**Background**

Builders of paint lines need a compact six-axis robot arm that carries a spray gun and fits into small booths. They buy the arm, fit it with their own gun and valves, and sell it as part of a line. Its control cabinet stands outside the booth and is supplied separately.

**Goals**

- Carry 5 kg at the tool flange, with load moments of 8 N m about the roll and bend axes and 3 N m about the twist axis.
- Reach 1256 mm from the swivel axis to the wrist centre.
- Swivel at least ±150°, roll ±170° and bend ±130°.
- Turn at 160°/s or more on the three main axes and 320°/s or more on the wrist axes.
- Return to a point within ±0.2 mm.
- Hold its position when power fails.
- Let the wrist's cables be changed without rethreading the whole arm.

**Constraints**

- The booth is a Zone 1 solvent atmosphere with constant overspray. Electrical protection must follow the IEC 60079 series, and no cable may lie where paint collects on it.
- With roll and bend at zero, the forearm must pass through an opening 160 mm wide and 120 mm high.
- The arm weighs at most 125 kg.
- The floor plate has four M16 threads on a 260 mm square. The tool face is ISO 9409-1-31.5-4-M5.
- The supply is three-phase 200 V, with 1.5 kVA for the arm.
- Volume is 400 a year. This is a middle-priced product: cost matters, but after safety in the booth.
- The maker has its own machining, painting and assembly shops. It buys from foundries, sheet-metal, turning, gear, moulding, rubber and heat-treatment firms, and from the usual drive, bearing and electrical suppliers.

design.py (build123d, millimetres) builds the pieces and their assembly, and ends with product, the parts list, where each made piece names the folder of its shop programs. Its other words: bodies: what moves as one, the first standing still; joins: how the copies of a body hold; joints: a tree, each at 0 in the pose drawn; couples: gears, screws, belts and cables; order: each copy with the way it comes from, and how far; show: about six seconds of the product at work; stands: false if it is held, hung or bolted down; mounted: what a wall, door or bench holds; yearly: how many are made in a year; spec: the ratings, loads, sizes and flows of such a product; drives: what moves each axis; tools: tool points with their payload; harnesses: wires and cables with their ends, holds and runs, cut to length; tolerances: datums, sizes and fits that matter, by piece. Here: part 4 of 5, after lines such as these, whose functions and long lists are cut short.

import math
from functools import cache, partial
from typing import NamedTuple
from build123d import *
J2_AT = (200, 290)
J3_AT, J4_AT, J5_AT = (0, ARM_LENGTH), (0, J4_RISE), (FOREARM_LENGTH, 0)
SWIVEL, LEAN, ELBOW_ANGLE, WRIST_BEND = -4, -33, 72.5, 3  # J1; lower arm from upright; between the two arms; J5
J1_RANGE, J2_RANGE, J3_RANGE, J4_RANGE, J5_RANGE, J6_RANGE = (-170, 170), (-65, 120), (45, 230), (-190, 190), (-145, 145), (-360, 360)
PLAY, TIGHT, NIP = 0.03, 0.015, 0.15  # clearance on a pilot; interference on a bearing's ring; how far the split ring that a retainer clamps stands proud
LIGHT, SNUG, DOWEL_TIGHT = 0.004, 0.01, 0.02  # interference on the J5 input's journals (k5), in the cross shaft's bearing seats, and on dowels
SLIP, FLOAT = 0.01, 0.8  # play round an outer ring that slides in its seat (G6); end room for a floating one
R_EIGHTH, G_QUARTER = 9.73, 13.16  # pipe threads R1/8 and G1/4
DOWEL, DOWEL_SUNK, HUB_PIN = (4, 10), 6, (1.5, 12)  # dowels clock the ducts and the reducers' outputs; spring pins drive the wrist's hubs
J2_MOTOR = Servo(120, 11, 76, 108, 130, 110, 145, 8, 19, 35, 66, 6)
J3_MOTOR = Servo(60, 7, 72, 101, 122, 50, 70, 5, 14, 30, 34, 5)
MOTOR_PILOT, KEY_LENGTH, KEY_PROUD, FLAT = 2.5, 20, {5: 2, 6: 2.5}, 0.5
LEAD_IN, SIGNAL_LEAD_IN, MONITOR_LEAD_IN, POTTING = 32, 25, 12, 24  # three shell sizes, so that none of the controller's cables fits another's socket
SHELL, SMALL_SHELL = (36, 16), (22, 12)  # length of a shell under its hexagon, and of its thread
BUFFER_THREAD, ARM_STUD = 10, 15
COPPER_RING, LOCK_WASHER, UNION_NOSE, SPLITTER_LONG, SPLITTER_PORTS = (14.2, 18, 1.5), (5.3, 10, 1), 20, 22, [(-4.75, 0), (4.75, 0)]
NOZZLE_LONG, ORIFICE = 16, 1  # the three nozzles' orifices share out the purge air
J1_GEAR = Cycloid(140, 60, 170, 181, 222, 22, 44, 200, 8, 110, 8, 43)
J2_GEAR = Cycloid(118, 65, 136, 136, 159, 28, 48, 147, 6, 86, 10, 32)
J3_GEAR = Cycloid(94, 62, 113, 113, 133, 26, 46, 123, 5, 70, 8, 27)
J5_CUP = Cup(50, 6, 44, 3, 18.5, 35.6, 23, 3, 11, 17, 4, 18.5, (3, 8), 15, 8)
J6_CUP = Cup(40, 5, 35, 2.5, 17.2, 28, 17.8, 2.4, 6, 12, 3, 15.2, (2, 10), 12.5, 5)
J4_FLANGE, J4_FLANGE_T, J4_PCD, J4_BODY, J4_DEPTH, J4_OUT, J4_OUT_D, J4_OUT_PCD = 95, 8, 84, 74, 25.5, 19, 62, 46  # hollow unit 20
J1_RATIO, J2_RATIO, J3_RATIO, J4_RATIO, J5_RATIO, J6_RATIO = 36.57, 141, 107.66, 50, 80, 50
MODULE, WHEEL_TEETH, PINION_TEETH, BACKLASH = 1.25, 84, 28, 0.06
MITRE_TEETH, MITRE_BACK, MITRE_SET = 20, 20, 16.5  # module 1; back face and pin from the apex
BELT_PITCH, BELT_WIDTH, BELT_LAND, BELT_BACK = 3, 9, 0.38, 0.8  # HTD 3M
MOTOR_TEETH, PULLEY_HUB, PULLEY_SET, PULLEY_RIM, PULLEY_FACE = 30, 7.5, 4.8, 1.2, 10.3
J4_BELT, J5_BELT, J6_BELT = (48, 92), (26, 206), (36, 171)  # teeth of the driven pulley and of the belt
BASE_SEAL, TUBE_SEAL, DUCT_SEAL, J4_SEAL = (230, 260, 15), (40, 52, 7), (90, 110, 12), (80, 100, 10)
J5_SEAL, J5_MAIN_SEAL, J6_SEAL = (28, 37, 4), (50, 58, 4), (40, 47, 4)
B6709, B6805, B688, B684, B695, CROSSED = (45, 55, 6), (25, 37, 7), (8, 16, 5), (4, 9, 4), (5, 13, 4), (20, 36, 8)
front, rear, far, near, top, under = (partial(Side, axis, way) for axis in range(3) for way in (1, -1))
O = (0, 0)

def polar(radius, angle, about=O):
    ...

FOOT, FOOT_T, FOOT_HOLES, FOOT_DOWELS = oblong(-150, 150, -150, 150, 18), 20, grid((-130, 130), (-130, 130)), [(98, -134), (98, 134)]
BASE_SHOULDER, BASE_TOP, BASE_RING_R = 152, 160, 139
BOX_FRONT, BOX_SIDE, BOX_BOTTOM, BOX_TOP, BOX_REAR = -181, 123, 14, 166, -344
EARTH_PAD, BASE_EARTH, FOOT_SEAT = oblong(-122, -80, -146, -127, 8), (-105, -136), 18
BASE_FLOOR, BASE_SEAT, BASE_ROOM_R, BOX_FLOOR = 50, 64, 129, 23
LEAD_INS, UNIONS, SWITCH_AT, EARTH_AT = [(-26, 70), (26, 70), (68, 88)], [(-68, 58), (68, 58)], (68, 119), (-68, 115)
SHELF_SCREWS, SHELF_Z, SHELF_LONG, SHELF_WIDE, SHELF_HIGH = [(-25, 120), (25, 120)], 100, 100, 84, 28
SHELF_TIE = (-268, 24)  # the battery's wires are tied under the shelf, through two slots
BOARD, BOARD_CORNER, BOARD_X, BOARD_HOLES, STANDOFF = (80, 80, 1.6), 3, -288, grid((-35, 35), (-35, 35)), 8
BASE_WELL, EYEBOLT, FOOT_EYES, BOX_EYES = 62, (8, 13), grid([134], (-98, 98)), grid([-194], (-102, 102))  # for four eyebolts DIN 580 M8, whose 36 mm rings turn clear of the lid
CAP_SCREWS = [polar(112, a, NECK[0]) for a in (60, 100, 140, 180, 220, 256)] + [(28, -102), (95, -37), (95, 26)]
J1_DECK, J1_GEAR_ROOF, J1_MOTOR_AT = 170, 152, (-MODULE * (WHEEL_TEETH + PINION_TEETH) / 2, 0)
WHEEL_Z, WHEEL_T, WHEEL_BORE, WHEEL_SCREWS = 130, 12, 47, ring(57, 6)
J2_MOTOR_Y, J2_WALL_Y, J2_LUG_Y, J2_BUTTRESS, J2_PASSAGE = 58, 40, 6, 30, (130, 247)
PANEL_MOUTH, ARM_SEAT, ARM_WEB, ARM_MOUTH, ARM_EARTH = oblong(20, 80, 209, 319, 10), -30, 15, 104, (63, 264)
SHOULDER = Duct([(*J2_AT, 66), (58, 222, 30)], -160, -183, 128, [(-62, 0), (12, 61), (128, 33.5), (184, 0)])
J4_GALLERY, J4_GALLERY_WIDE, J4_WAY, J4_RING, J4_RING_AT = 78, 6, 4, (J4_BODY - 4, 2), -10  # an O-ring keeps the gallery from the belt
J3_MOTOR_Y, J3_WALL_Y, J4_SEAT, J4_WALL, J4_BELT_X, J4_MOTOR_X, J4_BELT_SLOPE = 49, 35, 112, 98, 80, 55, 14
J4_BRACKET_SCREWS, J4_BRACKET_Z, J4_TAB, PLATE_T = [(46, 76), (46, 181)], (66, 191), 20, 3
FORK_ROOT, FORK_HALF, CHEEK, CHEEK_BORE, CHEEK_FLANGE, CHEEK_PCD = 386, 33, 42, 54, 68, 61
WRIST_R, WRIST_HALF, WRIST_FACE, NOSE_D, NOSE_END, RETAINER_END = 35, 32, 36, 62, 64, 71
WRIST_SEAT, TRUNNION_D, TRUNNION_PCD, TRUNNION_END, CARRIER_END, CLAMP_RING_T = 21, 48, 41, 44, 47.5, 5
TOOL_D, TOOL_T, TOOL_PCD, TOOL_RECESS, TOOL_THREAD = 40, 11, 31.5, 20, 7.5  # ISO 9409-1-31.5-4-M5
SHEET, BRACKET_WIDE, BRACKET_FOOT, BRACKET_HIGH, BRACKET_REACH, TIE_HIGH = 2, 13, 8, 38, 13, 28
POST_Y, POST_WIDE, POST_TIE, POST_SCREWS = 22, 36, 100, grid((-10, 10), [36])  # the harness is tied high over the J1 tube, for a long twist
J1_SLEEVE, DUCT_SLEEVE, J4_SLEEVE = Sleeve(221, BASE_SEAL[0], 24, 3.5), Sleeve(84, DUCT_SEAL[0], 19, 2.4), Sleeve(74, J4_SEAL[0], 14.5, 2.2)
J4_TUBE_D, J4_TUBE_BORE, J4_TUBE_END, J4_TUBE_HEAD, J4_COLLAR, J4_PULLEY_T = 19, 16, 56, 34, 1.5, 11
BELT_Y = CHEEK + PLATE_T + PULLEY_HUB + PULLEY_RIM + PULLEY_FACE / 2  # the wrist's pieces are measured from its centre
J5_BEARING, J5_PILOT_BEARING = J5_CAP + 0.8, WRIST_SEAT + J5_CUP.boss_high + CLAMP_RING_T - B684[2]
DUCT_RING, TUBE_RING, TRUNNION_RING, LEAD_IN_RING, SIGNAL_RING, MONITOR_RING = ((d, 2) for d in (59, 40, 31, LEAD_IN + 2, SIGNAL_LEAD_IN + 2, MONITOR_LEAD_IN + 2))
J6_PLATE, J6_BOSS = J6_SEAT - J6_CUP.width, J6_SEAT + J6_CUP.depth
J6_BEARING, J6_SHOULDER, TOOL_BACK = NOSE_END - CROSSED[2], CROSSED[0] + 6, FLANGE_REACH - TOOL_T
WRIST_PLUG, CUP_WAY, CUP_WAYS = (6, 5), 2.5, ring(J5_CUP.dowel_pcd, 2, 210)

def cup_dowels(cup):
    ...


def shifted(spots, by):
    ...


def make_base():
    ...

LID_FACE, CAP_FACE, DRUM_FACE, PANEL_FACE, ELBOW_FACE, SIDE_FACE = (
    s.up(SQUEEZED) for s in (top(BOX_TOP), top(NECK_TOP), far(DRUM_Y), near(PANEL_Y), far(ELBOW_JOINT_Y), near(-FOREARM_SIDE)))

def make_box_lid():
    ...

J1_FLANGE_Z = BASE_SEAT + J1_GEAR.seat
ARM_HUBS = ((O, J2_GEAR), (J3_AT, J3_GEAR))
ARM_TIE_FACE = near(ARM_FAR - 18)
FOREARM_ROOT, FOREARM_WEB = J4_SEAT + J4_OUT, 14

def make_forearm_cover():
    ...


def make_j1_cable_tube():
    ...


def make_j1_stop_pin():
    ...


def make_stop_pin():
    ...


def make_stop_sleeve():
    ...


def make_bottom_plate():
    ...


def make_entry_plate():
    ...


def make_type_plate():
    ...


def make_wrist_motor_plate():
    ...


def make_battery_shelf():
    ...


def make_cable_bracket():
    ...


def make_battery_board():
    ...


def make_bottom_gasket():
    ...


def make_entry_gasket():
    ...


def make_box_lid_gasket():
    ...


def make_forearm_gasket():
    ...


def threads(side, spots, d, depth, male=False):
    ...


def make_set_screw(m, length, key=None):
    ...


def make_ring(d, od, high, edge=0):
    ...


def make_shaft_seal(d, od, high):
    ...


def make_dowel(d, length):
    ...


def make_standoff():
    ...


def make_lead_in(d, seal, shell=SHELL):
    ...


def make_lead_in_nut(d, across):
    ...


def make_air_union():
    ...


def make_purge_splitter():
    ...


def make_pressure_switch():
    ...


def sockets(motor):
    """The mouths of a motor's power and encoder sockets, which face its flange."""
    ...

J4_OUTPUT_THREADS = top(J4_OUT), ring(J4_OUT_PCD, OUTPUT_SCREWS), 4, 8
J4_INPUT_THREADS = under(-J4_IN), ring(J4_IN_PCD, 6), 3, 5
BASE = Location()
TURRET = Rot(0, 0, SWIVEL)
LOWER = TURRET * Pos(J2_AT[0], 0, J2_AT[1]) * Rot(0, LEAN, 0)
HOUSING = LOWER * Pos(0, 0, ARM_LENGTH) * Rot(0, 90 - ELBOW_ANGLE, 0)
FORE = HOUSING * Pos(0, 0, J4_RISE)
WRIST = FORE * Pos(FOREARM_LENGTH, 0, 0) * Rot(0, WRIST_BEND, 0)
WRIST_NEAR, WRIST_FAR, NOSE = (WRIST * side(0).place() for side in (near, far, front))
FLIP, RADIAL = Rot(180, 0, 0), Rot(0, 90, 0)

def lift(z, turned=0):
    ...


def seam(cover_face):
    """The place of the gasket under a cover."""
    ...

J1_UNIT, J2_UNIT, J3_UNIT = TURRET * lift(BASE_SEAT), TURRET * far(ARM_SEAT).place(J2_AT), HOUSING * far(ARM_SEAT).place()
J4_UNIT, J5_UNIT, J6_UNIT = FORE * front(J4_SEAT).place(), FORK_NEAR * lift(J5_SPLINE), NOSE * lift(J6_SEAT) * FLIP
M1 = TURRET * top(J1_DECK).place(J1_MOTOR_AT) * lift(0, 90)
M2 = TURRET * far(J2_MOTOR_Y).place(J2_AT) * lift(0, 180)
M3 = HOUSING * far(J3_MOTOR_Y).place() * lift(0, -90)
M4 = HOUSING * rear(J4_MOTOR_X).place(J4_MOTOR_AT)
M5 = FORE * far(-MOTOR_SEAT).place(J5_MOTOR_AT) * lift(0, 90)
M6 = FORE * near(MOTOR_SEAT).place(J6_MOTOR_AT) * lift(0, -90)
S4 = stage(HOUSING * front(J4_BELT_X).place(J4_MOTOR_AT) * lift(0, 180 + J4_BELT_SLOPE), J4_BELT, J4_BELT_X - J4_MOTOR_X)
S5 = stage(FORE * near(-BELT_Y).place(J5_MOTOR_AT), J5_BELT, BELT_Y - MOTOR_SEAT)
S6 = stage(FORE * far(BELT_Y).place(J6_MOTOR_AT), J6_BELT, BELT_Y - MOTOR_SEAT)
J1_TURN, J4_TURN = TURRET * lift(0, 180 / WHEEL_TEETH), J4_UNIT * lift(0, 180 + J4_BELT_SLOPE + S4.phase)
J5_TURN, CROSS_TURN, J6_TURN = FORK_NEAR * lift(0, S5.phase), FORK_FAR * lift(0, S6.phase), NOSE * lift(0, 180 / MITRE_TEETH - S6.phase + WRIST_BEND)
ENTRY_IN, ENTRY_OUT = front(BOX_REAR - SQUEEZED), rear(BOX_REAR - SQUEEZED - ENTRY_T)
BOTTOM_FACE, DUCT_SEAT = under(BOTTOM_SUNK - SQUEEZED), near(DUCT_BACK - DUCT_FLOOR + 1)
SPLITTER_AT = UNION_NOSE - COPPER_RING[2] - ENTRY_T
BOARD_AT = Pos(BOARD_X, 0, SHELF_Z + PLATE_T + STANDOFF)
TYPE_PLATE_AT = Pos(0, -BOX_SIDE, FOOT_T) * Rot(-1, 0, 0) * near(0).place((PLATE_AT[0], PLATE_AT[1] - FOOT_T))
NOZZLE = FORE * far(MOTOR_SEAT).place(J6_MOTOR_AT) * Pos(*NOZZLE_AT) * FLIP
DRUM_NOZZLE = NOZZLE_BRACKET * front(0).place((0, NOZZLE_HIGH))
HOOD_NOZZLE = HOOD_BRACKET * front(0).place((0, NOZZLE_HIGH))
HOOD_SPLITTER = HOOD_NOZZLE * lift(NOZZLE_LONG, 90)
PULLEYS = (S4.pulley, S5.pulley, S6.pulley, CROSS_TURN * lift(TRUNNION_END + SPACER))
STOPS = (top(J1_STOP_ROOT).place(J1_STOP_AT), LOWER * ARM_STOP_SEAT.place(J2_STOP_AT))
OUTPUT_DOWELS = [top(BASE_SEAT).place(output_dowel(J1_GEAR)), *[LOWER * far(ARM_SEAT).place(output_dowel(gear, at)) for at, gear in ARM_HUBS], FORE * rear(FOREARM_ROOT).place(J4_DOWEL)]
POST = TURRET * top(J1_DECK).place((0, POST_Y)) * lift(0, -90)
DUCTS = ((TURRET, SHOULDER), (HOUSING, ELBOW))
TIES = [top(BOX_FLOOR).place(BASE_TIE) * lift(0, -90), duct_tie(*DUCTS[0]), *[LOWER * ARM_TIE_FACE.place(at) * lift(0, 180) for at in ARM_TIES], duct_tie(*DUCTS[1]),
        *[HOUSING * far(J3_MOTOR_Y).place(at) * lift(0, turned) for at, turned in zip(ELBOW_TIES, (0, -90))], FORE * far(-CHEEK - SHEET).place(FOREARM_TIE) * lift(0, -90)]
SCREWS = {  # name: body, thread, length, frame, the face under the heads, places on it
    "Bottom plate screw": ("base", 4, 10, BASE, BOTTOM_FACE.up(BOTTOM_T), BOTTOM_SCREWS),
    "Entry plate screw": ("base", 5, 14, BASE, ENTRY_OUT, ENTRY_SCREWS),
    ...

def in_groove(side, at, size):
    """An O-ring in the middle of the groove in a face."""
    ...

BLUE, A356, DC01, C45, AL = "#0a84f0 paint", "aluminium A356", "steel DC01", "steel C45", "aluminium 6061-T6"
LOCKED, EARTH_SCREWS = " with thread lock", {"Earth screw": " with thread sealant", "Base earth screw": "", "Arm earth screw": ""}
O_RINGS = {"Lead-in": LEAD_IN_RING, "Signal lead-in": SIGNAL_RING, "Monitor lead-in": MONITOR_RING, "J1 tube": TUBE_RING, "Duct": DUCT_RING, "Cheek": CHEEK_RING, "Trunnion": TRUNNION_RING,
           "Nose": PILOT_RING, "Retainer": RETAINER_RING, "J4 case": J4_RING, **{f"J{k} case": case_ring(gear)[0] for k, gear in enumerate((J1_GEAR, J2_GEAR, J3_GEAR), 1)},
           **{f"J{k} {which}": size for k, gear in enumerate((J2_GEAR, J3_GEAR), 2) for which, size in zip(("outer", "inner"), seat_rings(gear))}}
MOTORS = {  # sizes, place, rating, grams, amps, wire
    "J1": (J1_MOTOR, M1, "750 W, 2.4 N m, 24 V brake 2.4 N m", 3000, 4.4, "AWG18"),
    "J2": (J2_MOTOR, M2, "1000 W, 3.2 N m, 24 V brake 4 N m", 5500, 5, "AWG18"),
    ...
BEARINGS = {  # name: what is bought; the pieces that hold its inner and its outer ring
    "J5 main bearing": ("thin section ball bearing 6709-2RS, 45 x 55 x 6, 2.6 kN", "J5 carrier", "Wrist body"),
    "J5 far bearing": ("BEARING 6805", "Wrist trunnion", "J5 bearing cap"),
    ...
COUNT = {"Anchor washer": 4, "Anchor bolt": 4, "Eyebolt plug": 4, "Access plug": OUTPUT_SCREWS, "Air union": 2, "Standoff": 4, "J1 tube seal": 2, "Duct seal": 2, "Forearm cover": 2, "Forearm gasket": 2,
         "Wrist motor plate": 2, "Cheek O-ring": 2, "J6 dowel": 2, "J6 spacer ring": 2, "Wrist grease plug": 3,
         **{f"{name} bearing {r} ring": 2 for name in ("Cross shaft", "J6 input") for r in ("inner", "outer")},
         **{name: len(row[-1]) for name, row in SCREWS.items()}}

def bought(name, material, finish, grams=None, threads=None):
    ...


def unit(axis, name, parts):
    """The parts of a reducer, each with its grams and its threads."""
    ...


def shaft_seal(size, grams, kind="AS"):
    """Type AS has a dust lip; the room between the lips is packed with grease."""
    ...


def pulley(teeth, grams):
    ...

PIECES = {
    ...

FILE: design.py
    **unit("J4 reducer", f"hollow shaft strain wave reducer size 20 with crossed roller bearing, sealed input, and grease inlet and outlet in its case, {J4_RATIO} to 1, 25 N m, peak 56 N m", {"case": [938], "output": [276, J4_OUTPUT_THREADS], "input": [120, J4_INPUT_THREADS]}),
    **unit("J5", f"strain wave reducer size 14, high torque cup set with inward hub and two grease holes in its boss, {J5_RATIO} to 1, 10 N m, peak 30 N m",
           {"circular spline": [45], "flexspline": [18], "wave generator": [29]}),
    **unit("J6", f"strain wave reducer size 11, cup set with inward hub, {J6_RATIO} to 1, 3.5 N m, peak 8.3 N m",
           {"circular spline": [25], "flexspline": [10], "wave generator": [16]}),
    **{f"{axis} belt": {**bought(f"antistatic timing belt HTD 3M, 3 mm pitch, 9 wide, endless, {teeth * BELT_PITCH} long", "rubber", "black rubber", round(0.06 * teeth)), "flexible": True}
       for axis, (_, teeth) in (("J4", J4_BELT), ("J5", J5_BELT), ("J6", J6_BELT))},
    "Motor pulley": pulley(MOTOR_TEETH, 24), "J6 pulley": pulley(J6_BELT[0], 34),
    **{f"{name} mitre gear": bought(f"hardened mitre gear, module 1, {MITRE_TEETH} teeth, bore {d}", C45, "blackened steel", 14)
       for name, d in (("Driving", B688[0]), ("Driven", J6_CUP.shaft))},
    "J1 seal": shaft_seal(BASE_SEAL, 230), "J1 tube seal": shaft_seal(TUBE_SEAL, 14, "A"), "Duct seal": shaft_seal(DUCT_SEAL, 70), "J4 seal": shaft_seal(J4_SEAL, 55),
    "J5 seal": shaft_seal(J5_SEAL, 3), "J5 main seal": shaft_seal(J5_MAIN_SEAL, 5), "J6 seal": shaft_seal(J6_SEAL, 3),
    **{f"{name} O-ring": {"bought": "ORING {}x{}".format(*size), "material": "rubber FKM"} for name, size in O_RINGS.items()},
    **{f"{axis} key": bought(f"parallel key DIN 6885 A {m.key} x {m.key} x {KEY_LENGTH}", C45, "steel") for axis, (m, *_) in MOTORS.items() if m.key},
    **{f"{name} set screw": {"bought": f"ISO4026 {size}{LOCKED}"} for name, size in (("Pinion", "M5x5"), ("Pulley", "M4x6"))},
    "Wrist grease plug": {"bought": "ISO4026 M{}x{} with thread sealant".format(*WRIST_PLUG), "finish": BLUE}, "Eyebolt plug": {"bought": "ISO4026 M8x8 with thread sealant", "finish": BLUE},
    "Hub pin": bought("slotted spring pin ISO 8752 {} x {}, heavy duty, 1.58 kN".format(*HUB_PIN), "spring steel", "blackened steel"),
    **{f"{axis} dowel": bought("hardened dowel pin {} m6 x {}, steel, ISO 8734".format(*cup.dowel), "bearing steel 100Cr6", "ground steel") for axis, cup in (("J5", J5_CUP), ("J6", J6_CUP))},
    "J5 diamond pin": bought("hardened diamond locating pin {} m6 x {}, steel".format(*J5_CUP.dowel), "bearing steel 100Cr6", "ground steel"),
    "Bracket screw": {"bought": f"ISO4762 M5x8{LOCKED}"}, "Motor nut": {"bought": "ISO10511 M4"}, "Anchor washer": {"bought": "ISO7089 M16", "finish": "blackened steel"},
    "Earth lock washer": bought("serrated lock washer DIN 6798 A, M5", "spring steel", "zinc steel"),
    **{name: {"bought": "ISO2338 {}x{}".format(*DOWEL)} for name in ("Duct dowel", "Output dowel")},
    # The anchor bolts go on 24 mm into the site's floor plate; they are drawn only down to the floor
    "Anchor bolt": bought("socket head anchor bolt M16, class 12.9", "alloy steel", "blackened steel", None, threads(top(0), [O], 16, FOOT_SEAT + 3, True)),
    "Spacer ring": bought("bearing spacer ring 8 x 10 x 1", C45, "steel"), "J6 spacer ring": bought("bearing spacer ring 5 x 7 x 1", C45, "steel"),
    "J5 shim": bought("bearing shim ring 25 x 28 x 0.5", C45, "steel"), "Copper washer": bought("flat sealing ring DIN 7603 14 x 18 x 1.5, copper", "copper", "copper", 1.3),
    "Arm buffer": bought("stop buffer 20 x 18, urethane on a steel core, stud M10, class 10.9", "steel", BLUE, 36, threads(top(0), [O], BUFFER_THREAD, ARM_STUD, True)),
    **{name: bought("taper screw plug DIN906 R1/8, steel, hexagon socket 5", "mild steel S235", BLUE, 3.6, threads(top(0), [O], R_EIGHTH, 8, True)) for name in ("Grease plug", "Access plug")},
    "Lead-in": bought("potted multi-pole lead-in with socket, M32 x 1.5, 37 poles, 250 V 8 A", "brass", "nickel", 180, threads(top(0), [O], LEAD_IN, SHELL[1], True)),
    "Lead-in nut": bought("lock nut M32 x 1.5", "brass", "nickel", 13, threads(top(5), [O], LEAD_IN, 5)),
    "Signal lead-in": bought("potted multi-pole lead-in with socket, M25 x 1.5, 36 poles, 50 V 2 A", "brass", "nickel", 110, threads(top(0), [O], SIGNAL_LEAD_IN, SHELL[1], True)),
    "Signal lead-in nut": bought("lock nut M25 x 1.5", "brass", "nickel", 11, threads(top(5), [O], SIGNAL_LEAD_IN, 5)),
    "Monitor lead-in": bought("potted lead-in with socket for an Ex i circuit, M12 x 1.5, 2 poles, 30 V 1 A", "brass", "nickel", 35, threads(top(0), [O], MONITOR_LEAD_IN, SMALL_SHELL[1], True)),
    "Monitor lead-in nut": bought("lock nut M12 x 1.5", "brass", "nickel", 5, threads(top(5), [O], MONITOR_LEAD_IN, 5)),
    "Air union": bought("push-in bulkhead union G1/4, 6 mm and 4 mm tube, 10 bar", "brass", "nickel", 28, threads(top(0), [O], G_QUARTER, 7, True)),
    "Purge nozzle": bought("straight push-in fitting M5 for 4 mm tube, with 1 mm orifice, 10 bar", "brass", "nickel", 4, threads(top(0), [O], 5, PLATE_T, True)),
    "Purge splitter": bought("plug-in Y fitting, 4 mm stem, for two 4 mm tubes, 10 bar", "PBT-GF30", "black plastic", 4),
    "Pressure switch": bought("differential pressure switch 0.01 MPa, Ex ia IIB T4, sealed gold contact with NAMUR resistors, 8.2 V 0.01 A, high side through its case, reference port G1/4",
                              "brass", "nickel", 70, threads(top(0), [O], G_QUARTER, 7, True)),
    "Standoff": bought("brass board pillar M3, 8 high, with stud", "brass", "brass", 1.8, threads(top(0), [O], 3, 6, True) + threads(top(STANDOFF), [O], 3, 6)),
}


def copies(names):
    """All copies of the pieces named; a name that has its number is that copy alone."""
    return [copy for name in names.split(", ") for copy in ([name] if name[-2] == "-" or name[0] == "@" else [f"{name}-{k + 1}" for k in range(COUNT.get(name, 1))])]


def case(axis):
    return f"{axis} motor stator, {axis} motor brake, {axis} motor encoder"


def ties(*numbers):
    return ", ".join(f"Cable bracket-{k}, Bracket screw-{k}" for k in numbers)


def nuts(k):
    return f"Motor nut-{2 * k - 1}, Motor nut-{2 * k}"


def grubs(k):
    return f"Pulley set screw-{2 * k - 1}, Pulley set screw-{2 * k}"


BODIES = {
    "base": "Base",
    "turret": f"Turret, J1 reducer case, J1 case O-ring, J2 case O-ring, J1 seal sleeve, J1 tube seal, {case('J1')}, Turret cap, Turret cap gasket, J2 reducer case, {case('J2')}, Shoulder drum, "
              "Shoulder drum gasket, Shoulder duct, Shoulder duct cover, Shoulder duct gasket, Duct seal sleeve-1, Duct O-ring-1, Duct dowel-1, Duct dowel-2, Grease plug-2, Grease plug-3, "
              f"Cable post, {ties(2)}, Nozzle bracket-1, Purge nozzle-2",
    "lower arm": f"Lower arm, J2 reducer output, J3 reducer output, Arm panel, Arm panel gasket, Duct seal, Stop pin, Stop sleeve-2, Arm buffer, Grease plug-4, Grease plug-5, {ties(3, 4)}, "
                 "Output dowel-2, Output dowel-3, Earth lock washer-3, J2 outer O-ring, J2 inner O-ring, J3 outer O-ring, J3 inner O-ring",
    "elbow": f"Elbow housing, J3 reducer case, {case('J3')}, J4 reducer case, {case('J4')}, J4 motor plate, J4 motor bracket, J4 belt, J4 seal, Elbow motor cover, Elbow cover gasket, "
             f"Elbow duct, Elbow duct cover, Elbow duct gasket, Duct seal sleeve-2, Duct O-ring-2, Duct dowel-3, Duct dowel-4, Grease plug-6, Grease plug-7, {ties(5, 6, 7)}, J3 case O-ring, "
             "J4 case O-ring, Grease plug-8, Nozzle bracket-2, Purge nozzle-3, Purge splitter-2",
    "forearm": f"Forearm, J4 reducer output, J4 cable tube, J4 seal sleeve, Output dowel-4, Access plug, Forearm cover, Forearm gasket, Wrist motor plate, Purge nozzle-1, {case('J5')}, {case('J6')}, "
               "J5 belt, J6 belt, J5 carrier, J5 bearing cap, Cheek O-ring, J5 seal, J5 circular spline, J5 input cap, J5 bearing retainer, J5 main bearing inner ring, "
               f"J5 far bearing outer ring, J5 input bearing outer ring, {ties(8)}, {nuts(1)}, {nuts(2)}",
    "wrist": "Wrist body, J5 flexspline, J5 dowel, J5 diamond pin, J5 clamp ring, J5 main seal, J5 main bearing outer ring, J5 far bearing inner ring, J5 pilot bearing outer ring, Wrist trunnion, "
             "Cross shaft bearing outer ring, J6 bearing plate, J6 input bearing outer ring, J6 circular spline, Wrist nose, J6 crossed roller outer ring, J6 bearing retainer, J6 seal, "
             "Trunnion O-ring, J5 shim, Nose O-ring, Retainer O-ring, Wrist grease plug",
    "flange": "Tool flange, J6 flexspline, J6 dowel, J6 clamp disc, J6 crossed roller inner ring",
    "j1 input": "J1 reducer input, J1 centre gear",
    "j1 rotor": "J1 motor rotor, J1 key, J1 pinion, Pinion set screw",
    "j2 rotor": "J2 motor rotor, J2 key, J2 reducer input",
    "j3 rotor": "J3 motor rotor, J3 key, J3 reducer input",
    "j4 input": "J4 reducer input, J4 pulley",
    "j4 rotor": f"J4 motor rotor, Motor pulley-1, {grubs(1)}",
    "j5 input": "J5 pulley shaft, J5 wave generator, Hub pin-1, Spacer ring-1, J5 pilot bearing inner ring, J5 input bearing inner ring",
    "j5 rotor": f"J5 motor rotor, Motor pulley-2, {grubs(2)}",
    "j6 input": "J6 input shaft, J6 wave generator, Driven mitre gear, Hub pin-3, Hub pin-4, J6 spacer ring, J6 input bearing inner ring",
    "j6 cross shaft": f"J6 cross shaft, Driving mitre gear, Hub pin-2, J6 pulley, {grubs(4)}, Spacer ring-2, Spacer ring-3, Cross shaft bearing inner ring",
    "j6 rotor": f"J6 motor rotor, Motor pulley-3, {grubs(3)}",
}
PRESSED = {"Purge splitter-1": "Air union", "Purge splitter-2": "Purge nozzle-3", "J1 seal, Output dowel-1": "Base", "J1 tube seal, Duct dowel-1, Duct dowel-2": "Turret",
           "Duct seal, Stop pin, Output dowel-2, Output dowel-3": "Lower arm", "Stop sleeve-1": "J1 stop pin", "Stop sleeve-2": "Stop pin", "J4 seal, Duct dowel-3, Duct dowel-4": "Elbow housing",
           "J4 cable tube, Output dowel-4": "Forearm", "J5 seal": "J5 bearing cap", "J5 main seal, J5 dowel, J5 diamond pin": "Wrist body", "J6 seal": "J6 bearing retainer", "J6 dowel": "Tool flange",
           "Hub pin-1": "J5 pulley shaft", "Hub pin-2": "J6 cross shaft", "Hub pin-3, Hub pin-4": "J6 input shaft",
           "J5 wave generator": "Hub pin-1", "Driving mitre gear": "Hub pin-2", "Driven mitre gear": "Hub pin-3", "J6 wave generator": "Hub pin-4",  # a spring pin grips shaft and hub alike
           **{f"{name} {r} ring": row[k] for name, row in BEARINGS.items() for k, r in ((1, "inner"), (2, "outer")) if row[k]}}
BONDED = {"Type plate, J1 stop pin": "Base", "J1 seal sleeve": "Turret", "Duct seal sleeve-1": "Shoulder duct", "Duct seal sleeve-2": "Elbow duct", "J4 seal sleeve": "Forearm"}


def pilots(seat, *bores):
    """The face on which a link's reducers seat is its datum; their pilots, each (side, place, diameter), are held to H7. A motor's pilot is cut in line with its reducer's."""
    return {"general": "ISO 2768-mK", "datums": [list(seat)], "features": [{"at": list(side.point(at, 2)), "d": d, "size": "H7", "ra": 1.6} for side, at, d in bores]}


def track(d, z):
    """The track of a lip seal, to DIN 3760."""
    return {"general": "ISO 2768-fH", "features": [{"at": [d / 2, 0, z], "size": "h8", "ra": 0.4}]}


def bearing_seats(fit, *seats):
    """Seats are (diameter, level); the band lies on the size as drawn."""
    return {"general": "ISO 2768-fH", "features": [{"at": [*polar(d / 2, 30), z + 2], "d": d, "size": fit, "ra": 0.8} for d, z in seats]}


TOLERANCES = {
    "Base": pilots(top(BASE_SEAT).point((J1_GEAR.out_pcd / 2, 0)), (top(BASE_SEAT), O, J1_GEAR.output)),
    "Turret": pilots(top(J1_FLANGE_Z).point(polar(J1_GEAR.pcd / 2, 15)), (top(J1_FLANGE_Z), O, J1_GEAR.pilot), (near(J2_WALL_Y), J2_AT, J2_GEAR.pilot),
                     (near(J2_MOTOR_Y), J2_AT, J2_MOTOR.pilot)),
    "Lower arm": pilots(far(ARM_SEAT).point((J2_GEAR.out_pcd / 2, 0)), *[(far(ARM_SEAT), at, gear.output) for at, gear in ARM_HUBS]),
    "Elbow housing": pilots(far(ARM_SEAT + J3_GEAR.seat).point((J3_GEAR.pcd / 2, 0)), (near(J3_WALL_Y), O, J3_GEAR.pilot), (near(J3_MOTOR_Y), O, J3_MOTOR.pilot),
                            (rear(J4_SEAT - J4_GALLERY_WIDE), J4_AT, J4_BODY)),
    **{f"{name} seal sleeve": track(size.track, size.length / 3) for name, size in (("J1", J1_SLEEVE), ("Duct", DUCT_SLEEVE), ("J4", J4_SLEEVE))},
    "J1 cable tube": track(TUBE_SEAL[0], J1_DECK - TUBE_SEAL[2]), "J5 carrier": track(J5_MAIN_SEAL[0], WRIST_HALF - 2), "Wrist trunnion": track(J5_SEAL[0], FORK_HALF),
    "Tool flange": track(TOOL_D, RETAINER_END),
    "J5 pulley shaft": bearing_seats("js5", (B684[0] + LIGHT, J5_PILOT_BEARING), (B688[0] + LIGHT, J5_BEARING)),
    "J5 input cap": bearing_seats("H6", (B688[1], J5_BEARING)), "J5 clamp ring": bearing_seats("js6", (B684[1] + SLIP, J5_PILOT_BEARING)),
    "Wrist nose": {"general": "ISO 2768-fH", "datums": [[NOSE_D / 2 - 1, 0, NOSE_END - NIP]], "features": [{"at": [CROSSED[1] / 2 - 1, 0, J6_BEARING], "place": 0.02}]},
    "Wrist body": {"general": "ISO 2768-mK", "datums": [list(near(-WRIST_SEAT).point((-J5_CUP.teeth / 2, 0))), list(near(-WRIST_SEAT).point((0, J5_CUP.bore / 2), -2))],
                   "features": [{"at": list(near(-WRIST_SEAT).point(at, -2)), "position": 0.02} for at in cup_dowels(J5_CUP)]},
}


# ---------------------------------------------------------------- axes and drives
def spot(frame, x=0, y=0, z=0):
    return [round(value, 4) for value in (frame * Pos(x, y, z)).position]


def way(frame, x=0, y=0, z=0):
    return [round(value, 6) for value in ((frame * Pos(x, y, z)).position - frame.position)]


def hinge(name, on, moves, frame, limits=None, drawn=0):
    return {"name": name, "type": "hinge", "on": on, "moves": moves, "at": spot(frame), "axis": way(frame, z=1), **({"range": [a - drawn for a in limits]} if limits else {})}


JOINTS = [
    hinge("j1", "base", "turret", J1_UNIT, J1_RANGE, SWIVEL), hinge("j2", "turret", "lower arm", J2_UNIT, J2_RANGE, LEAN),
    hinge("j3", "lower arm", "elbow", J3_UNIT, [-a for a in J3_RANGE[::-1]], -ELBOW_ANGLE), hinge("j4", "elbow", "forearm", J4_UNIT, J4_RANGE),
    hinge("j5", "forearm", "wrist", WRIST_FAR, J5_RANGE, WRIST_BEND), hinge("j6", "wrist", "flange", NOSE * lift(NOSE_END), J6_RANGE),
    *[hinge(name, on, name, frame) for name, on, frame in (
        ("j1 input", "turret", J1_TURN * lift(WHEEL_Z)), ("j1 rotor", "turret", M1), ("j2 rotor", "turret", M2), ("j3 rotor", "elbow", M3), ("j4 input", "elbow", J4_TURN),
        ("j4 rotor", "elbow", S4.belt), ("j5 input", "forearm", J5_UNIT), ("j5 rotor", "forearm", S5.belt), ("j6 input", "wrist", J6_TURN * lift(J6_PLATE)),
        ("j6 cross shaft", "wrist", CROSS_TURN * lift(BELT_Y)), ("j6 rotor", "forearm", S6.belt))],
]
COUPLES = [{"follows": follows, "drive": drive, "between": copies(between), **how} for follows, drive, between, how in (
    ("j1 input", "j1", "J1 reducer input, J1 reducer output", {"ratio": -J1_RATIO, "unit": True}),
    ("j1 rotor", "j1 input", "J1 pinion, J1 centre gear", {"ratio": -WHEEL_TEETH / PINION_TEETH}),
    ("j2 rotor", "j2", "J2 reducer input, J2 reducer output", {"ratio": J2_RATIO, "unit": True}),
    ("j3 rotor", "j3", "J3 reducer input, J3 reducer output", {"ratio": -J3_RATIO, "unit": True}),
    ("j4 input", "j4", "J4 reducer input, J4 reducer output", {"ratio": -J4_RATIO, "unit": True}),
    ("j4 rotor", "j4 input", "Motor pulley-1, J4 pulley", {"belt": "J4 belt-1"}),
    ("j5 input", "j5", "J5 wave generator, J5 flexspline", {"ratio": J5_RATIO, "unit": True}),
    ("j5 rotor", "j5 input", "Motor pulley-2, J5 pulley shaft", {"belt": "J5 belt-1"}),
    ("j6 input", "j6", "J6 wave generator, J6 flexspline", {"ratio": -J6_RATIO, "unit": True}),
    ("j6 cross shaft", "j6 input", "Driving mitre gear, Driven mitre gear", {"ratio": -1}),
    ("j6 rotor", "j6 cross shaft", "Motor pulley-3, J6 pulley", {"belt": "J6 belt-1"}))]
# At the joint: the motor's torque times the ratio, at 80% through a cycloidal and 70% through a strain wave reducer, and no more than the reducer bears.
DRIVES = [{"joint": axis.lower(), "by": copies(f"{axis} motor stator, {axis} motor rotor"), "rated": rated, "peak": peak, "speed": speed, "brake": True,
           **({"with": "j5"} if axis == "J6" else {})}
          for axis, rated, peak, speed in (("J1", 200, 600, 185), ("J2", 360, 1000, 185), ("J3", 109, 328, 185), ("J4", 17.9, 53, 360), ("J5", 10, 23, 410), ("J6", 3.5, 8.3, 500))]


# ---------------------------------------------------------------- order of assembly
def put(names, frame, x=0, y=0, z=0):
    """A step: the copies come from so far off, in the frame given."""
    travel = math.hypot(x, y, z)
    return [{"put": copies(names), "from": way(frame, x / travel, y / travel, z / travel), "travel": travel}]


def led_in(names, frame, *moves):
    """A step round a corner: the moves go from the copies' place outward."""
    return [{"put": copies(names), "path": [way(frame, *move) for move in moves]}]


def each(names, frame, x=0, y=0, z=0):
    return [step for name in names.split(", ") for step in (screw_in(name) if name in SCREWS else put(name, frame, x, y, z))]


def screw_in(name):
    _, _, length, frame, side, _ = SCREWS[name]
    return put(name, frame * side.place(), z=length + 5)


def group(name, steps):
    return [{"group": name, "steps": steps}]


def first(names):
    return [{"put": copies(names)}]


def motor_group(axis, steps):
    return group(f"{axis} motor", first(f"{case(axis)}, {axis} motor rotor") + steps)


def geared_motor(axis, frame):
    return (motor_group(axis, put(f"{axis} key", frame, x=20) + each(f"{axis} reducer input, {axis} end screw", frame, z=-40))
            + each(f"@{axis} motor, {axis} motor screw", frame, z=140))


def ringed_reducer(axis, frame):
    return group(f"{axis} reducer", first(f"{axis} reducer case, {axis} reducer output") + put(f"{axis} case O-ring", frame, z=20))


def belt_motor(axis, k, frame, mount, more=()):
    steps = each(f"{mount}, Motor pulley-{k}", frame, z=-60)
    return motor_group(axis, steps + put(f"Pulley set screw-{2 * k - 1}", PULLEYS[k - 1], x=12) + put(f"Pulley set screw-{2 * k}", PULLEYS[k - 1], y=12) + list(more))


def rings(name, k=1):
    return f"{name} inner ring-{k}, {name} outer ring-{k}"


def belt_on(axis):
    # The endless belt is looped on while its motor's screws are still out, and tightened as they go in
    return [{"put": copies(f"{axis} belt"), "in_place": "wound"}]


TURRET_STEPS = (
    group("J1 reducer", first("J1 reducer case, J1 reducer output, J1 reducer input") + each("J1 case O-ring, J1 centre gear, J1 gear screw", BASE, z=30))
    + group("turret", first("Turret") + each("J1 tube seal-1, J1 tube seal-2, Grease plug-2, Cable post, Cable post screw", BASE, z=130) + put("Grease plug-3", TURRET, x=20)
            + put("Duct dowel-1, Duct dowel-2", TURRET, y=-20) + each("J1 seal sleeve, @J1 reducer, J1 case screw", BASE, z=-60))
    + group("J1 tube", first("J1 cable tube") + put("J1 tube O-ring", BASE, z=130))
    + each("@turret, J1 output screw", BASE, z=120) + each("@J1 tube, J1 tube screw", BASE, z=-180)
    + motor_group("J1", put("J1 key", M1, x=20) + put("J1 pinion", M1, z=-40) + put("Pinion set screw", M1, x=20)) + each("@J1 motor, J1 motor screw", M1, z=160)
    + ringed_reducer("J2", J2_UNIT) + put("@J2 reducer", J2_UNIT, z=-160) + screw_in("J2 case screw")
    + group("drum nozzle", first("Nozzle bracket") + put("Purge nozzle-2", DRUM_NOZZLE, z=10)) + each("@drum nozzle, Nozzle bracket screw", TURRET, y=60) + geared_motor("J2", M2))

ARM_STEPS = (
    group("lower arm", first("Lower arm") + each("Stop pin, Stop sleeve-2, Arm buffer, Output dowel-2, Output dowel-3", LOWER, y=50)
          + put("Grease plug-4", LOWER, z=-20) + put("Grease plug-5", LOWER, z=20) + each(ties(3, 4), LOWER, y=-90)
          + each("Earth lock washer-3, Arm earth screw", LOWER, y=-90) + put("J2 outer O-ring, J2 inner O-ring, J3 outer O-ring, J3 inner O-ring", LOWER, y=30))
    + group("shoulder duct", first("Shoulder duct") + put("Duct seal sleeve-1", LOWER, y=30))
    + each("@lower arm, J2 output screw, Duct seal-1, Duct O-ring-1, @shoulder duct, Shoulder duct screw, " + ties(2), LOWER, y=-170))
ELBOW_STEPS = (
    group("J4 reducer", first("J4 reducer case, J4 reducer output, J4 reducer input") + each("J4 case O-ring, J4 pulley, J4 pulley screw", FORE, x=-30))
    + belt_motor("J4", 1, M4, "J4 motor plate, J4 motor screw", each("J4 motor bracket, J4 plate screw", M4, z=-70)) + ringed_reducer("J3", J3_UNIT)
    + group("hood nozzle", first("Nozzle bracket-2") + each("Purge nozzle-3, Purge splitter-2", HOOD_NOZZLE, z=20)) + group("elbow duct", first("Elbow duct") + put("Duct seal sleeve-2", FORE, y=30))
    + group("elbow", first("Elbow housing") + put("@J3 reducer", J3_UNIT, z=-50) + screw_in("J3 case screw")
            + put("Duct dowel-3, Duct dowel-4", FORE, y=-20) + put("Grease plug-7, Grease plug-8", FORE, z=20) + each("Grease plug-6, @J4 reducer, J4 case screw, J4 seal", FORE, x=80)
            + each(f"@J4 motor, J4 bracket screw, {ties(6, 7)}, @hood nozzle, Hood nozzle screw", FORE, y=60) + belt_on("J4"))
    + each("@elbow, J3 output screw", FORE, y=120) + geared_motor("J3", M3) + each("Duct seal-2, Duct O-ring-2, @elbow duct, Elbow duct screw, " + ties(5), FORE, y=-60))
# Each of J6's two shafts takes one bearing on the bench and goes into its housing with it. The second bearing follows while shaft and housing
# stand on a stepped anvil. The ram bears on both rings, so no force passes through the balls.
WRIST_STEPS = (
    group("retainer", first("J6 bearing retainer") + put("J6 seal", WRIST, x=10))
    + group("tool flange", first("Tool flange") + each("J6 dowel, @retainer", WRIST, x=-30) + put(rings("J6 crossed roller"), WRIST, x=-30)
          + each("J6 clamp disc, J6 flexspline, J6 output screw", WRIST, x=-30))
    + group("J6 shaft", first("J6 input shaft") + put(rings("J6 input bearing", 2), WRIST, x=20))
    + group("J6 input", first("J6 bearing plate") + put("@J6 shaft", WRIST, x=40) + put(rings("J6 input bearing"), WRIST, x=-20)
            + each("J6 spacer ring-2, J6 wave generator", WRIST, x=40) + put("Hub pin-4", J6_TURN, x=20)
            + each("J6 spacer ring-1, Driven mitre gear", WRIST, x=-20) + put("Hub pin-3", J6_TURN, x=20))
    + group("nose", first("Wrist nose") + put("Wrist grease plug-3", WRIST, y=10) + each("Retainer O-ring, @tool flange, Retainer screw", WRIST, x=40)
            + each("J6 circular spline, @J6 input, J6 spline screw, Nose O-ring", WRIST, x=-30))
    + group("cross shaft", first("J6 cross shaft") + put(rings("Cross shaft bearing", 2), FORE, y=30))
    + group("trunnion", first("Wrist trunnion") + put("@cross shaft", FORE, y=50) + put(rings("Cross shaft bearing"), FORE, y=-20)
            + each("Spacer ring-2, Driving mitre gear", FORE, y=-60) + put("Hub pin-2", CROSS_TURN, x=25) + put("J5 shim", FORE, y=50))
    + group("J5 input", first("J5 input cap") + put(rings("J5 input bearing"), FORE, y=-20) + each("J5 bearing retainer, J5 pulley shaft", FORE, y=-40)
            + each("Spacer ring-1, J5 wave generator", FORE, y=30) + put("Hub pin-1", J5_TURN, x=25) + put(rings("J5 pilot bearing"), FORE, y=20))
    + group("J5 carrier", first("J5 carrier") + put("Cheek O-ring-1", FORE, y=20))
    + group("J5 cap", first("J5 bearing cap") + put(rings("J5 far bearing"), FORE, y=-20) + each("J5 seal, Cheek O-ring-2", FORE, y=-20))
    + group("wrist body", first("Wrist body") + put(rings("J5 main bearing"), FORE, y=-20) + each("J5 main seal, J5 dowel, J5 diamond pin", FORE, y=-20)
            + put("Trunnion O-ring", FORE, y=20) + put("Wrist grease plug-1, Wrist grease plug-2", WRIST, x=-10))
    + put("@wrist body", FORE, x=90) + each("@J5 carrier, J5 carrier screw, J5 flexspline, J5 clamp ring, J5 output screw", FORE, y=-50)
    + each("J5 circular spline, @J5 input, J5 spline screw", FORE, y=-40)
    + each("@trunnion, Trunnion screw, @J5 cap, J5 cap screw, Spacer ring-3, J6 pulley", FORE, y=50)
    + led_in("Pulley set screw-7", CROSS_TURN, (16.5, 0, 0), (0, 0, 40)) + led_in("Pulley set screw-8", CROSS_TURN, (0, 16, 0), (0, 0, 40)) + each("@nose, Nose screw", WRIST, x=50))
FOREARM_STEPS = (
    group("forearm", first("Forearm") + each("J4 seal sleeve, Output dowel-4, J4 cable tube", FORE, x=-30)) + put("@forearm", FORE, x=100)
    + put("J4 output screw", FORE, x=FORK_ROOT - FOREARM_ROOT) + put("Access plug", FORE, x=30) + each(ties(8), FORE, y=-60) + WRIST_STEPS)
WRIST_MOTOR_STEPS = (
    belt_motor("J5", 2, M5, f"Wrist motor plate-1, J5 motor screw, {nuts(1)}") + each("@J5 motor, J5 plate screw", FORE, y=-120)
    + group("J6 plate", first("Wrist motor plate-2") + put("Purge nozzle-1", NOZZLE, z=10))
    + belt_motor("J6", 3, M6, f"@J6 plate, J6 motor screw, {nuts(2)}") + each("@J6 motor, J6 plate screw", FORE, y=120) + belt_on("J5") + belt_on("J6"))
ENTRY_STEPS = (
    group("entry plate", first("Entry plate") + each("Entry gasket, Lead-in O-ring, Lead-in, Signal lead-in O-ring, Signal lead-in, Copper washer-3, Pressure switch, Monitor lead-in O-ring, "
                                                     "Monitor lead-in, Earth lock washer-1, Earth screw, Battery shelf, Shelf screw", BASE, x=40)
          + each("Lead-in nut, Signal lead-in nut, Monitor lead-in nut, Copper washer-1, Copper washer-2, Air union", BASE, x=-40) + put("Purge splitter", BASE, x=20)
          + each("Standoff, Battery board, Board screw", BASE, z=60))
    + each("@entry plate, Entry plate screw", BASE, x=-120))
COVER_STEPS = (
    each("Bottom gasket, Bottom plate, Bottom plate screw", BASE, z=-20) + each("Box lid gasket, Box lid, Box lid screw, Turret cap gasket, Turret cap", BASE, z=30)
    + [step for k, (_, y) in enumerate(CAP_SCREWS, 1) for step in led_in(f"Turret cap screw-{k}", TURRET, (0, 0, 35), (0, 250 if y > 30 else -250, 0))]
    + each("Shoulder drum gasket, Shoulder drum, Drum screw, Elbow cover gasket, Elbow motor cover, Elbow cover screw, Forearm gasket-2, Forearm cover-2, Far cover screw", FORE, y=130)
    + each("Shoulder duct gasket, Shoulder duct cover, Shoulder duct cover screw, Arm panel gasket, Arm panel, Arm panel screw, Elbow duct gasket, Elbow duct cover, "
           "Elbow duct cover screw, Forearm gasket-1, Forearm cover-1, Near cover screw", FORE, y=-40)
    + put("Type plate", BASE, y=-20) + [step for name in ("washer", "bolt") for k, (_, y) in enumerate(FOOT_HOLES, 1) for step in led_in(f"Anchor {name}-{k}", BASE, (0, 0, 25), (0, y, 0))])
ORDER = (first("Base") + each("J1 stop pin, Stop sleeve-1, Output dowel-1, J1 seal", BASE, z=120) + each(f"{ties(1)}, Earth lock washer-2, Base earth screw, Eyebolt plug", BASE, z=60)
         + put("Grease plug-1", BASE, y=20) + TURRET_STEPS + ARM_STEPS + ELBOW_STEPS + FOREARM_STEPS + ENTRY_STEPS + WRIST_MOTOR_STEPS + COVER_STEPS)


# ---------------------------------------------------------------- wiring
# The controller stands in a cabinet of its own; its three cables plug into the lead-ins.
#   200 V three-phase, one servo amplifier an axis: power lead-in to each motor's U, V, W and earth. Each amplifier trips above its own motor's
#     rated current (the amps of MOTORS), allows three times that for 3 s at most, and limits the torque to the peak of DRIVES
#   24 V, 0.5 A an axis, each fused at 1 A, from the brake relays that the stop chain drops with the contactors: power lead-in to each brake
#   5 V, 0.1 A an axis, and serial data, through barriers: signal lead-in to each encoder. Supply and battery share a screened quad, the data have a screened pair;
#     each drain wire has a pole of its own in every plug, from the encoder's frame ground to the barriers' earth bar
#   8.2 V, 8 mA at most, purge monitor, Ex ia: from an isolating NAMUR amplifier by a cable and a lead-in of its own to the pressure switch. It is the controller's only
#     circuit that is live in the robot before the purge has ended; the amplifier's relay, in the cabinet, holds the stop chain and the encoders' supply open until then
#   3.6 V, 0.3 mA, through the battery board's diodes and resistors to each encoder's turn counter
#   earth: power lead-in to the entry plate, the lower arm and each motor; the site's earth conductor to the screw on the foot
# Purge air at 0.02 to 0.04 MPa goes by one hose to the shoulder drum, and by another to the elbow's motor room and on to the forearm.
# From these three far ends it flows back through the castings to the exhaust union. Of the two seals on the J1 tube, the upper holds the air and the lower the grease.
# The air's regulators, and the exhaust unit with flow switch, shut-off and relief valves, stand with the controller.
# The arm's harness unplugs from the lead-ins' tails in the rear box. The wrist has a harness of its own, which unplugs under the elbow's motor cover; a new J4 belt goes on over that end.
# Through J1 and J4 the wires, screened cables and hoses lie loose and greased, with no sleeve or tie between the two holds, so that each twists on its own small diameter.
def tie(k, d, upright=False, behind=False):
    out = BRACKET_REACH + (-SHEET - d / 2 - 0.3 if behind else d / 2 + 0.3)
    return {"tie": f"Cable bracket-{k}", "at": spot(TIES[k - 1], out, 0, TIE_HIGH), "along": way(TIES[k - 1], 0, not upright, upright)}


def via(frame, *points):
    return [spot(frame, *point) for point in points]


def in_duct(k, *points):
    frame, duct = DUCTS[k]
    return via(frame, *[near(y).point(duct.spots([(run, 0)])[0]) for run, y in points])


def tied(*run):
    return {"via": list(run), "cover": "ties"}


def sleeved(*run):
    return {"via": list(run), "cover": "braid"}


def entry_end(on, by, at, inside):
    return {"on": on, "by": by, "at": list(ENTRY_IN.point(at, inside)), "out": [1, 0, 0]}


def hose_end(on, place, *at):
    return {"on": on, "by": "fitting", "at": spot(place, *at), "out": way(place, z=1)}


def motor_ends(axes):
    return {f"{axis} {plug}": {"on": f"{axis} motor {part}-1", "by": by, "at": spot(frame * mouth), "out": way(frame, z=-1), "row": way(frame, y=1), "keyed": f"marker sleeve {axis}"}
            for axis, (motor, frame, *_) in MOTORS.items() if axis in axes
            for (plug, part, by), mouth in zip((("power", "brake", "Micro-Fit 2x3"), ("encoder", "encoder", "DF11 8")), sockets(motor))}


def inline(plugs, body, frame, out, other):
    """One half of each plug pair; the other half is on the harness named."""
    return {name: {"by": by, "body": body, "at": spot(frame, *at), "out": way(frame, x=out), "row": way(frame, z=1), "mates": f"{other}.{name}"} for name, (by, at) in plugs.items()}


def motor_runs(axes):
    return [tied(hold, length, *points, f"{axis} {plug}") for axis, (hold, *lengths, points) in BRANCHES.items() if axis in axes for plug, length in zip(("power", "encoder"), lengths)]


def wires(harness, cores, start, end):
    """Add an axis's wires to a harness. start and end are each a plug, and the number of its pins before these."""
    harness["wires"] += [[net, f"{start[0]}.{start[1] + k}", f"{end[0]}.{end[1] + k}", f"{size} PTFE flex {colour}", load] for k, (net, size, colour, load) in enumerate(cores, 1)]


def motor_leads(harness, axis, start, end):
    *_, amps, gauge = MOTORS[axis]
    wires(harness, [(f"{axis}_U", gauge, "red", amps), (f"{axis}_V", gauge, "white", amps), (f"{axis}_W", gauge, "black", amps), ("PE", gauge, "green-yellow", 0),
                    (f"{axis}_BRAKE+", "AWG24", "yellow", 0.5), (f"{axis}_BRAKE-", "AWG24", "grey", 0.5)], start, end)


SUPPLY_CORES, BATTERY_CORES = (("{}_5V", "violet", 0.1), ("{}_0V", "black", 0.1), ("{}_SUPPLY_SCREEN", "grey", 0)), (("{}_BAT", "orange", 0.001), ("GND", "brown", 0.001))
DATA_CORES = (("{}_D+", "blue", 0.02), ("{}_D-", "white", 0.02), ("{}_SCREEN", "grey", 0))


def encoder_wires(harness, axis, cores, start, end):
    wires(harness, [(net.format(axis), "AWG26", colour, load) for net, colour, load in cores], start, end)


def screened(kind, d, cores, harness, axis, start, end):
    harness["cables"].append({"kind": f"{kind} PTFE robot cable with drain wire", "d": d, "from": start[0], "to": end[0], "cores": [
        [net.format(axis), str(start[1] + k), str(end[1] + k), colour, load] for k, (net, colour, load) in enumerate(cores, 1)]})


supply_leads, data_leads = partial(screened, "4x0.08 screened", 2.4, SUPPLY_CORES + BATTERY_CORES), partial(screened, "2x0.08 screened twisted pair", 2.2, DATA_CORES)


ARM_AXES, WRIST_AXES = ("J1", "J2", "J3", "J4"), ("J5", "J6")
POWER_PLUGS = {"large motors": ("Mini-Fit 2x10", (-268, -36, 62)), "small motors": ("Micro-Fit 2x9", (-268, -14, 62))}
SIGNAL_PLUGS = {"encoder supply": ("DF11 30", (-272, 40, 62)), "encoder data": ("DF11 18", (-272, 56, 56))}  # their contacts stand 50 from those of the motors
WRIST_PLUG_PAIRS = {"wrist power": ("Micro-Fit 2x6", (10, 135, 110)), "wrist signal": ("DF11 16", (10, 135, 84))}
BRANCHES = {  # axis: from which tie, free lengths to the power and the encoder plug, and the way there
    "J1": ("turret", 210, 230, via(TURRET, (0, 26, 302), (-4, 56, 298), (-14, 68, 256), (-44, 62, 230))),
    "J2": ("turret", 295, 315, via(TURRET, (12, 22, 304), (36, 38, 292), (56, 48, 250), (105, 54, 245), (128, 72, 246), (130, 112, 262))),
    "J3": ("motors", 90, 95, via(HOUSING, (14, 92, 42))),
    "J4": ("motors", 140, 145, via(HOUSING, (34, 99, 112), (24, 104, 142))),
    "J5": ("forearm", 70, 85, via(FORE, (243, -8, -25))),
    "J6": ("forearm", 135, 155, via(FORE, (238, -8, -32), (268, 12, -33), (298, 18, -30))),
}
POWER_TAILS = {
    "name": "Power lead-in", "after": "@entry plate",
    "ends": {"power": entry_end("Lead-in-1", "mould", LEAD_INS[0], POTTING), **inline(POWER_PLUGS, "base", BASE, -1, "Arm"),
             "earth": {"on": "Earth screw-1", "by": "ring M5", "at": list(ENTRY_IN.point(EARTH_AT)), "out": [0, 0, -1], "row": [1, 0, 0]}},
    "runs": [["power", 45, "large motors"], ["power", 52, "small motors"], ["power", 105, [-296, -36, 84], [-312, -54, 88], "earth"]],
    "wires": [["PE", "power.37", "earth.1", "AWG16 PTFE green-yellow"], ["PE", "power.37", "large motors.19", "AWG18 PTFE flex green-yellow"]],
}
SIGNAL_TAILS = {
    "name": "Signal lead-in", "after": "@entry plate",
    "ends": {"signal": entry_end("Signal lead-in-1", "mould", LEAD_INS[1], POTTING), **inline(SIGNAL_PLUGS, "base", BASE, -1, "Arm"),
             "battery": {"board": "Battery board-1", "ref": "J1"}},
    "holds": {"shelf": {"tie": "Battery shelf-1", "at": [*SHELF_TIE, SHELF_Z - 2.1], "along": [1, 0, 0]}},
    "runs": [["signal", 52, "encoder supply"], ["signal", 66, "encoder data"],
             ["battery", 112, [-242, 4, 137], [-229, 14, 112], [-245, 22, 96], "shelf", 80, [-298, 30, 84], "encoder supply"]],
    "wires": [], "cables": [],
}
MONITOR_TAILS = {
    "name": "Monitor lead-in", "after": "@entry plate",
    "ends": {"monitor": entry_end("Monitor lead-in-1", "mould", LEAD_INS[2], POTTING), "switch": entry_end("Pressure switch-1", "lead", SWITCH_AT, COPPER_RING[2] + 34)},
    "runs": [{"via": ["monitor", 80, [-290, SWITCH_AT[0], 102], "switch"], "cover": "blue sleeve"}],
    "wires": [["PURGE+", "monitor.1", "switch.1", "AWG24 PTFE blue", 0.008], ["PURGE-", "monitor.2", "switch.2", "AWG24 PTFE blue", 0.008]],
}
ARM_HARNESS = {
    "name": "Arm", "after": "@entry plate",
    "ends": {
        **inline(POWER_PLUGS, "base", BASE, 1, "Power lead-in"), **inline(SIGNAL_PLUGS, "base", BASE, 1, "Signal lead-in"),
        **{name: entry_end("Purge splitter-1", "fitting", at, SPLITTER_AT + SPLITTER_LONG) for name, at in zip(("air", "drum air"), shifted(SPLITTER_PORTS, UNIONS[0]))},
        "arm earth": {"on": "Arm earth screw-1", "by": "ring M5", "at": spot(LOWER, *ARM_TIE_FACE.point(ARM_EARTH)), "out": way(LOWER, x=-1), "row": way(LOWER, y=-1)},
        "drum purge": hose_end("Purge nozzle-2", DRUM_NOZZLE, 0, 0, NOZZLE_LONG), "hood purge": hose_end("Purge splitter-2", HOOD_SPLITTER, *SPLITTER_PORTS[0], SPLITTER_LONG),
        **motor_ends(ARM_AXES), **inline(WRIST_PLUG_PAIRS, "elbow", HOUSING, 1, "Wrist")},
    "holds": {"base": tie(1, 15), "turret": {"tie": "Cable post-1", "at": spot(POST, 8, 0, POST_TIE), "along": [0, 0, 1]}, "shoulder": tie(2, 12), "arm low": tie(3, 12),
              "arm high": tie(4, 12), "elbow": tie(5, 12), "motors": tie(6, 12)},
    "runs": [
        *[[end, length, "base"] for end, length in (("large motors", 73), ("small motors", 62), ("encoder supply", 78), ("encoder data", 90), ("air", 143), ("drum air", 135))],
        ["base", 460, [-150, 2, 37], [-100, 0, 33], [-45, 0, 22], [-10, 0, 33], [2, 0, 70], [0, 2, 160], "turret"],
        tied("turret", 335, *via(TURRET, (8, 10, 306), (38, 4, 308), (58, 0, 272), (70, -20, 242)), *in_duct(0, (SHOULDER.port, -45), (SHOULDER.port, -108)), "shoulder"),
        sleeved("shoulder", 355, *in_duct(0, (22, -138), (0, -102)), *via(LOWER, (6, -68, 40), (18, -60, 105), (45, -58, 175)), "arm low"),
        ["arm low", 78, "arm high"], ["arm low", 80, *via(LOWER, (32, -46, 250), (32, -35, 262)), "arm earth"],
        sleeved("arm high", 365, *via(LOWER, (38, -56, 410), (12, -65, 480)), *in_duct(1, (0, -102), (22, -138)), "elbow"),
        tied("elbow", 300, *via(HOUSING, (28, -110, 126), (26, -45, 116), (23, 0, 106), (22, 35, 108), (22, 66, 102)), "motors"),
        ["turret", 250, *BRANCHES["J2"][3][:-1], "drum purge"], ["motors", 160, *via(HOUSING, (14, 100, 44), (-8, 112, 66), (-36, 96, 76)), "hood purge"],
        tied("motors", 150, *via(HOUSING, (42, 92, 48), (56, 122, 80)), "wrist power"), tied("motors", 120, *via(HOUSING, (38, 94, 48), (44, 124, 66)), "wrist signal"),
        *motor_runs(ARM_AXES)],
    "wires": [["PE", "large motors.19", "arm earth.1", "AWG18 PTFE flex green-yellow"]],
    "cables": [{"kind": "PU hose", "d": 4, "from": "air", "to": "hood purge"}, {"kind": "PU hose", "d": 4, "from": "drum air", "to": "drum purge"}],
}
WRIST_HARNESS = {
    "name": "Wrist", "after": "@entry plate",
    "ends": {"air": hose_end("Purge splitter-2", HOOD_SPLITTER, *SPLITTER_PORTS[1], SPLITTER_LONG), "purge": hose_end("Purge nozzle-1", NOZZLE, 0, 0, NOZZLE_LONG),
             **motor_ends(WRIST_AXES), **inline(WRIST_PLUG_PAIRS, "elbow", HOUSING, -1, "Arm")},
    "holds": {"roll": tie(7, 9, upright=True), "forearm": tie(8, 10, behind=True)},
    "runs": [
        ["wrist power", 75, "roll"], ["wrist signal", 80, "roll"], ["air", 115, *via(HOUSING, (-50, 108, 72), (-36, 116, 98)), "roll"],
        ["roll", 420, *via(FORE, (-28, 45, -14), (-38, 18, -4), (-22, 1, 0), (10, 0, 0), (J4_TUBE_END, 0, 0), (160, 0, 0)), "forearm"],
        ["forearm", 175, *via(FORE, (255, -26, -30), (283, -24, 0), (293, -18, 27), (311, 0, 27)), "purge"], *motor_runs(WRIST_AXES)],
    "wires": [], "cables": [{"kind": "PU hose", "d": 4, "from": "air", "to": "purge"}],
}
for n, axis in enumerate(MOTORS):
    power, supply, data, last = (list(POWER_PLUGS)[n // 3], 6 * (n % 3)), ("encoder supply", 5 * n), ("encoder data", 3 * n), ARM_HARNESS
    motor_leads(POWER_TAILS, axis, ("power", 6 * n), power)
    encoder_wires(SIGNAL_TAILS, axis, SUPPLY_CORES, ("signal", 6 * n), supply)  # single wires in the potting: purge air would creep along a jacket
    encoder_wires(SIGNAL_TAILS, axis, DATA_CORES, ("signal", 6 * n + 3), data)
    encoder_wires(SIGNAL_TAILS, axis, BATTERY_CORES, ("battery", 2 * n), ("encoder supply", 5 * n + 3))
    kinds, starts = (motor_leads, supply_leads, data_leads), (power, supply, data)
    if axis in WRIST_AXES:
        k = WRIST_AXES.index(axis)
        in_elbow = (("wrist power", 6 * k), ("wrist signal", 8 * k), ("wrist signal", 8 * k + 5))
        for leads, *ends in zip(kinds, starts, in_elbow):
            leads(ARM_HARNESS, axis, *ends)
        starts, last = in_elbow, WRIST_HARNESS
    for leads, *ends in zip(kinds, starts, ((f"{axis} power", 0), (f"{axis} encoder", 0), (f"{axis} encoder", 5))):
        leads(last, axis, *ends)


if __name__ == "__main__":
    side_cover, side_gasket, motor_plate, bracket = make_forearm_cover(), make_forearm_gasket(), make_wrist_motor_plate(), make_cable_bracket()
    assembly = Compound(children=[
        BASE * make_base(),  # Base-1
        BASE * make_box_lid(),  # Box lid-1
        seam(LID_FACE) * make_box_lid_gasket(),  # Box lid gasket-1
        TYPE_PLATE_AT * make_type_plate(),  # Type plate-1
        *[place * make_ring(17, 30, 3) for place in top(FOOT_SEAT).places(FOOT_HOLES)],  # Anchor washer
        BOTTOM_FACE.place() * make_bottom_plate(),  # Bottom plate-1
        seam(BOTTOM_FACE) * make_bottom_gasket(),  # Bottom gasket-1
        ENTRY_OUT.back().place() * make_entry_plate(),  # Entry plate-1
        seam(ENTRY_IN.back()) * make_entry_gasket(),  # Entry gasket-1
        ENTRY_IN.place(LEAD_INS[0]) * make_lead_in(LEAD_IN, LEAD_IN_RING),  # Lead-in-1
        ENTRY_OUT.place(LEAD_INS[0]) * make_lead_in_nut(LEAD_IN, 36),  # Lead-in nut-1
        in_groove(ENTRY_IN.back(), LEAD_INS[0], LEAD_IN_RING),  # Lead-in O-ring-1
        ENTRY_IN.place(LEAD_INS[1]) * make_lead_in(SIGNAL_LEAD_IN, SIGNAL_RING),  # Signal lead-in-1
        ENTRY_OUT.place(LEAD_INS[1]) * make_lead_in_nut(SIGNAL_LEAD_IN, 30),  # Signal lead-in nut-1
        in_groove(ENTRY_IN.back(), LEAD_INS[1], SIGNAL_RING),  # Signal lead-in O-ring-1
        ENTRY_IN.place(LEAD_INS[2]) * make_lead_in(MONITOR_LEAD_IN, MONITOR_RING, SMALL_SHELL),  # Monitor lead-in-1
        ENTRY_OUT.place(LEAD_INS[2]) * make_lead_in_nut(MONITOR_LEAD_IN, 17),  # Monitor lead-in nut-1
        in_groove(ENTRY_IN.back(), LEAD_INS[2], MONITOR_RING),  # Monitor lead-in O-ring-1
        *[place * make_air_union() for place in ENTRY_OUT.places(UNIONS, COPPER_RING[2])],  # Air union
        *[place * make_purge_splitter() for place in (ENTRY_IN.place(UNIONS[0], SPLITTER_AT), HOOD_SPLITTER)],  # Purge splitter
        ENTRY_IN.place(SWITCH_AT, COPPER_RING[2]) * make_pressure_switch(),  # Pressure switch-1
        *[place * make_ring(*COPPER_RING) for place in ENTRY_OUT.places(UNIONS) + [ENTRY_IN.place(SWITCH_AT)]],  # Copper washer
        *[place * make_ring(*LOCK_WASHER) for place in (ENTRY_IN.place(EARTH_AT), top(FOOT_SEAT).place(BASE_EARTH), LOWER * ARM_TIE_FACE.place(ARM_EARTH))],  # Earth lock washer
        Pos(ENTRY_IN.level, 0, 0) * lift(SHELF_Z, 180) * make_battery_shelf(),  # Battery shelf-1
        *[BOARD_AT * place * make_standoff() for place in top(-STANDOFF).places(BOARD_HOLES)],  # Standoff
        BOARD_AT * make_battery_board(),  # Battery board-1
        lift(BASE_TOP) * FLIP * make_shaft_seal(*BASE_SEAL),  # J1 seal-1
        STOPS[0] * make_j1_stop_pin(),  # J1 stop pin-1
        STOPS[1] * make_stop_pin(),  # Stop pin-1
        *[place * make_stop_sleeve() for place in STOPS],  # Stop sleeve
        *[place * lift(-DOWEL_SUNK) * make_dowel(*DOWEL) for place in OUTPUT_DOWELS],  # Output dowel
        *[place * make_set_screw(EYEBOLT[0], 8) for place in top(FOOT_SEAT).places(FOOT_EYES) + top(BOX_TOP).places(BOX_EYES)],  # Eyebolt plug
        BASE * make_j1_cable_tube(),  # J1 cable tube-1
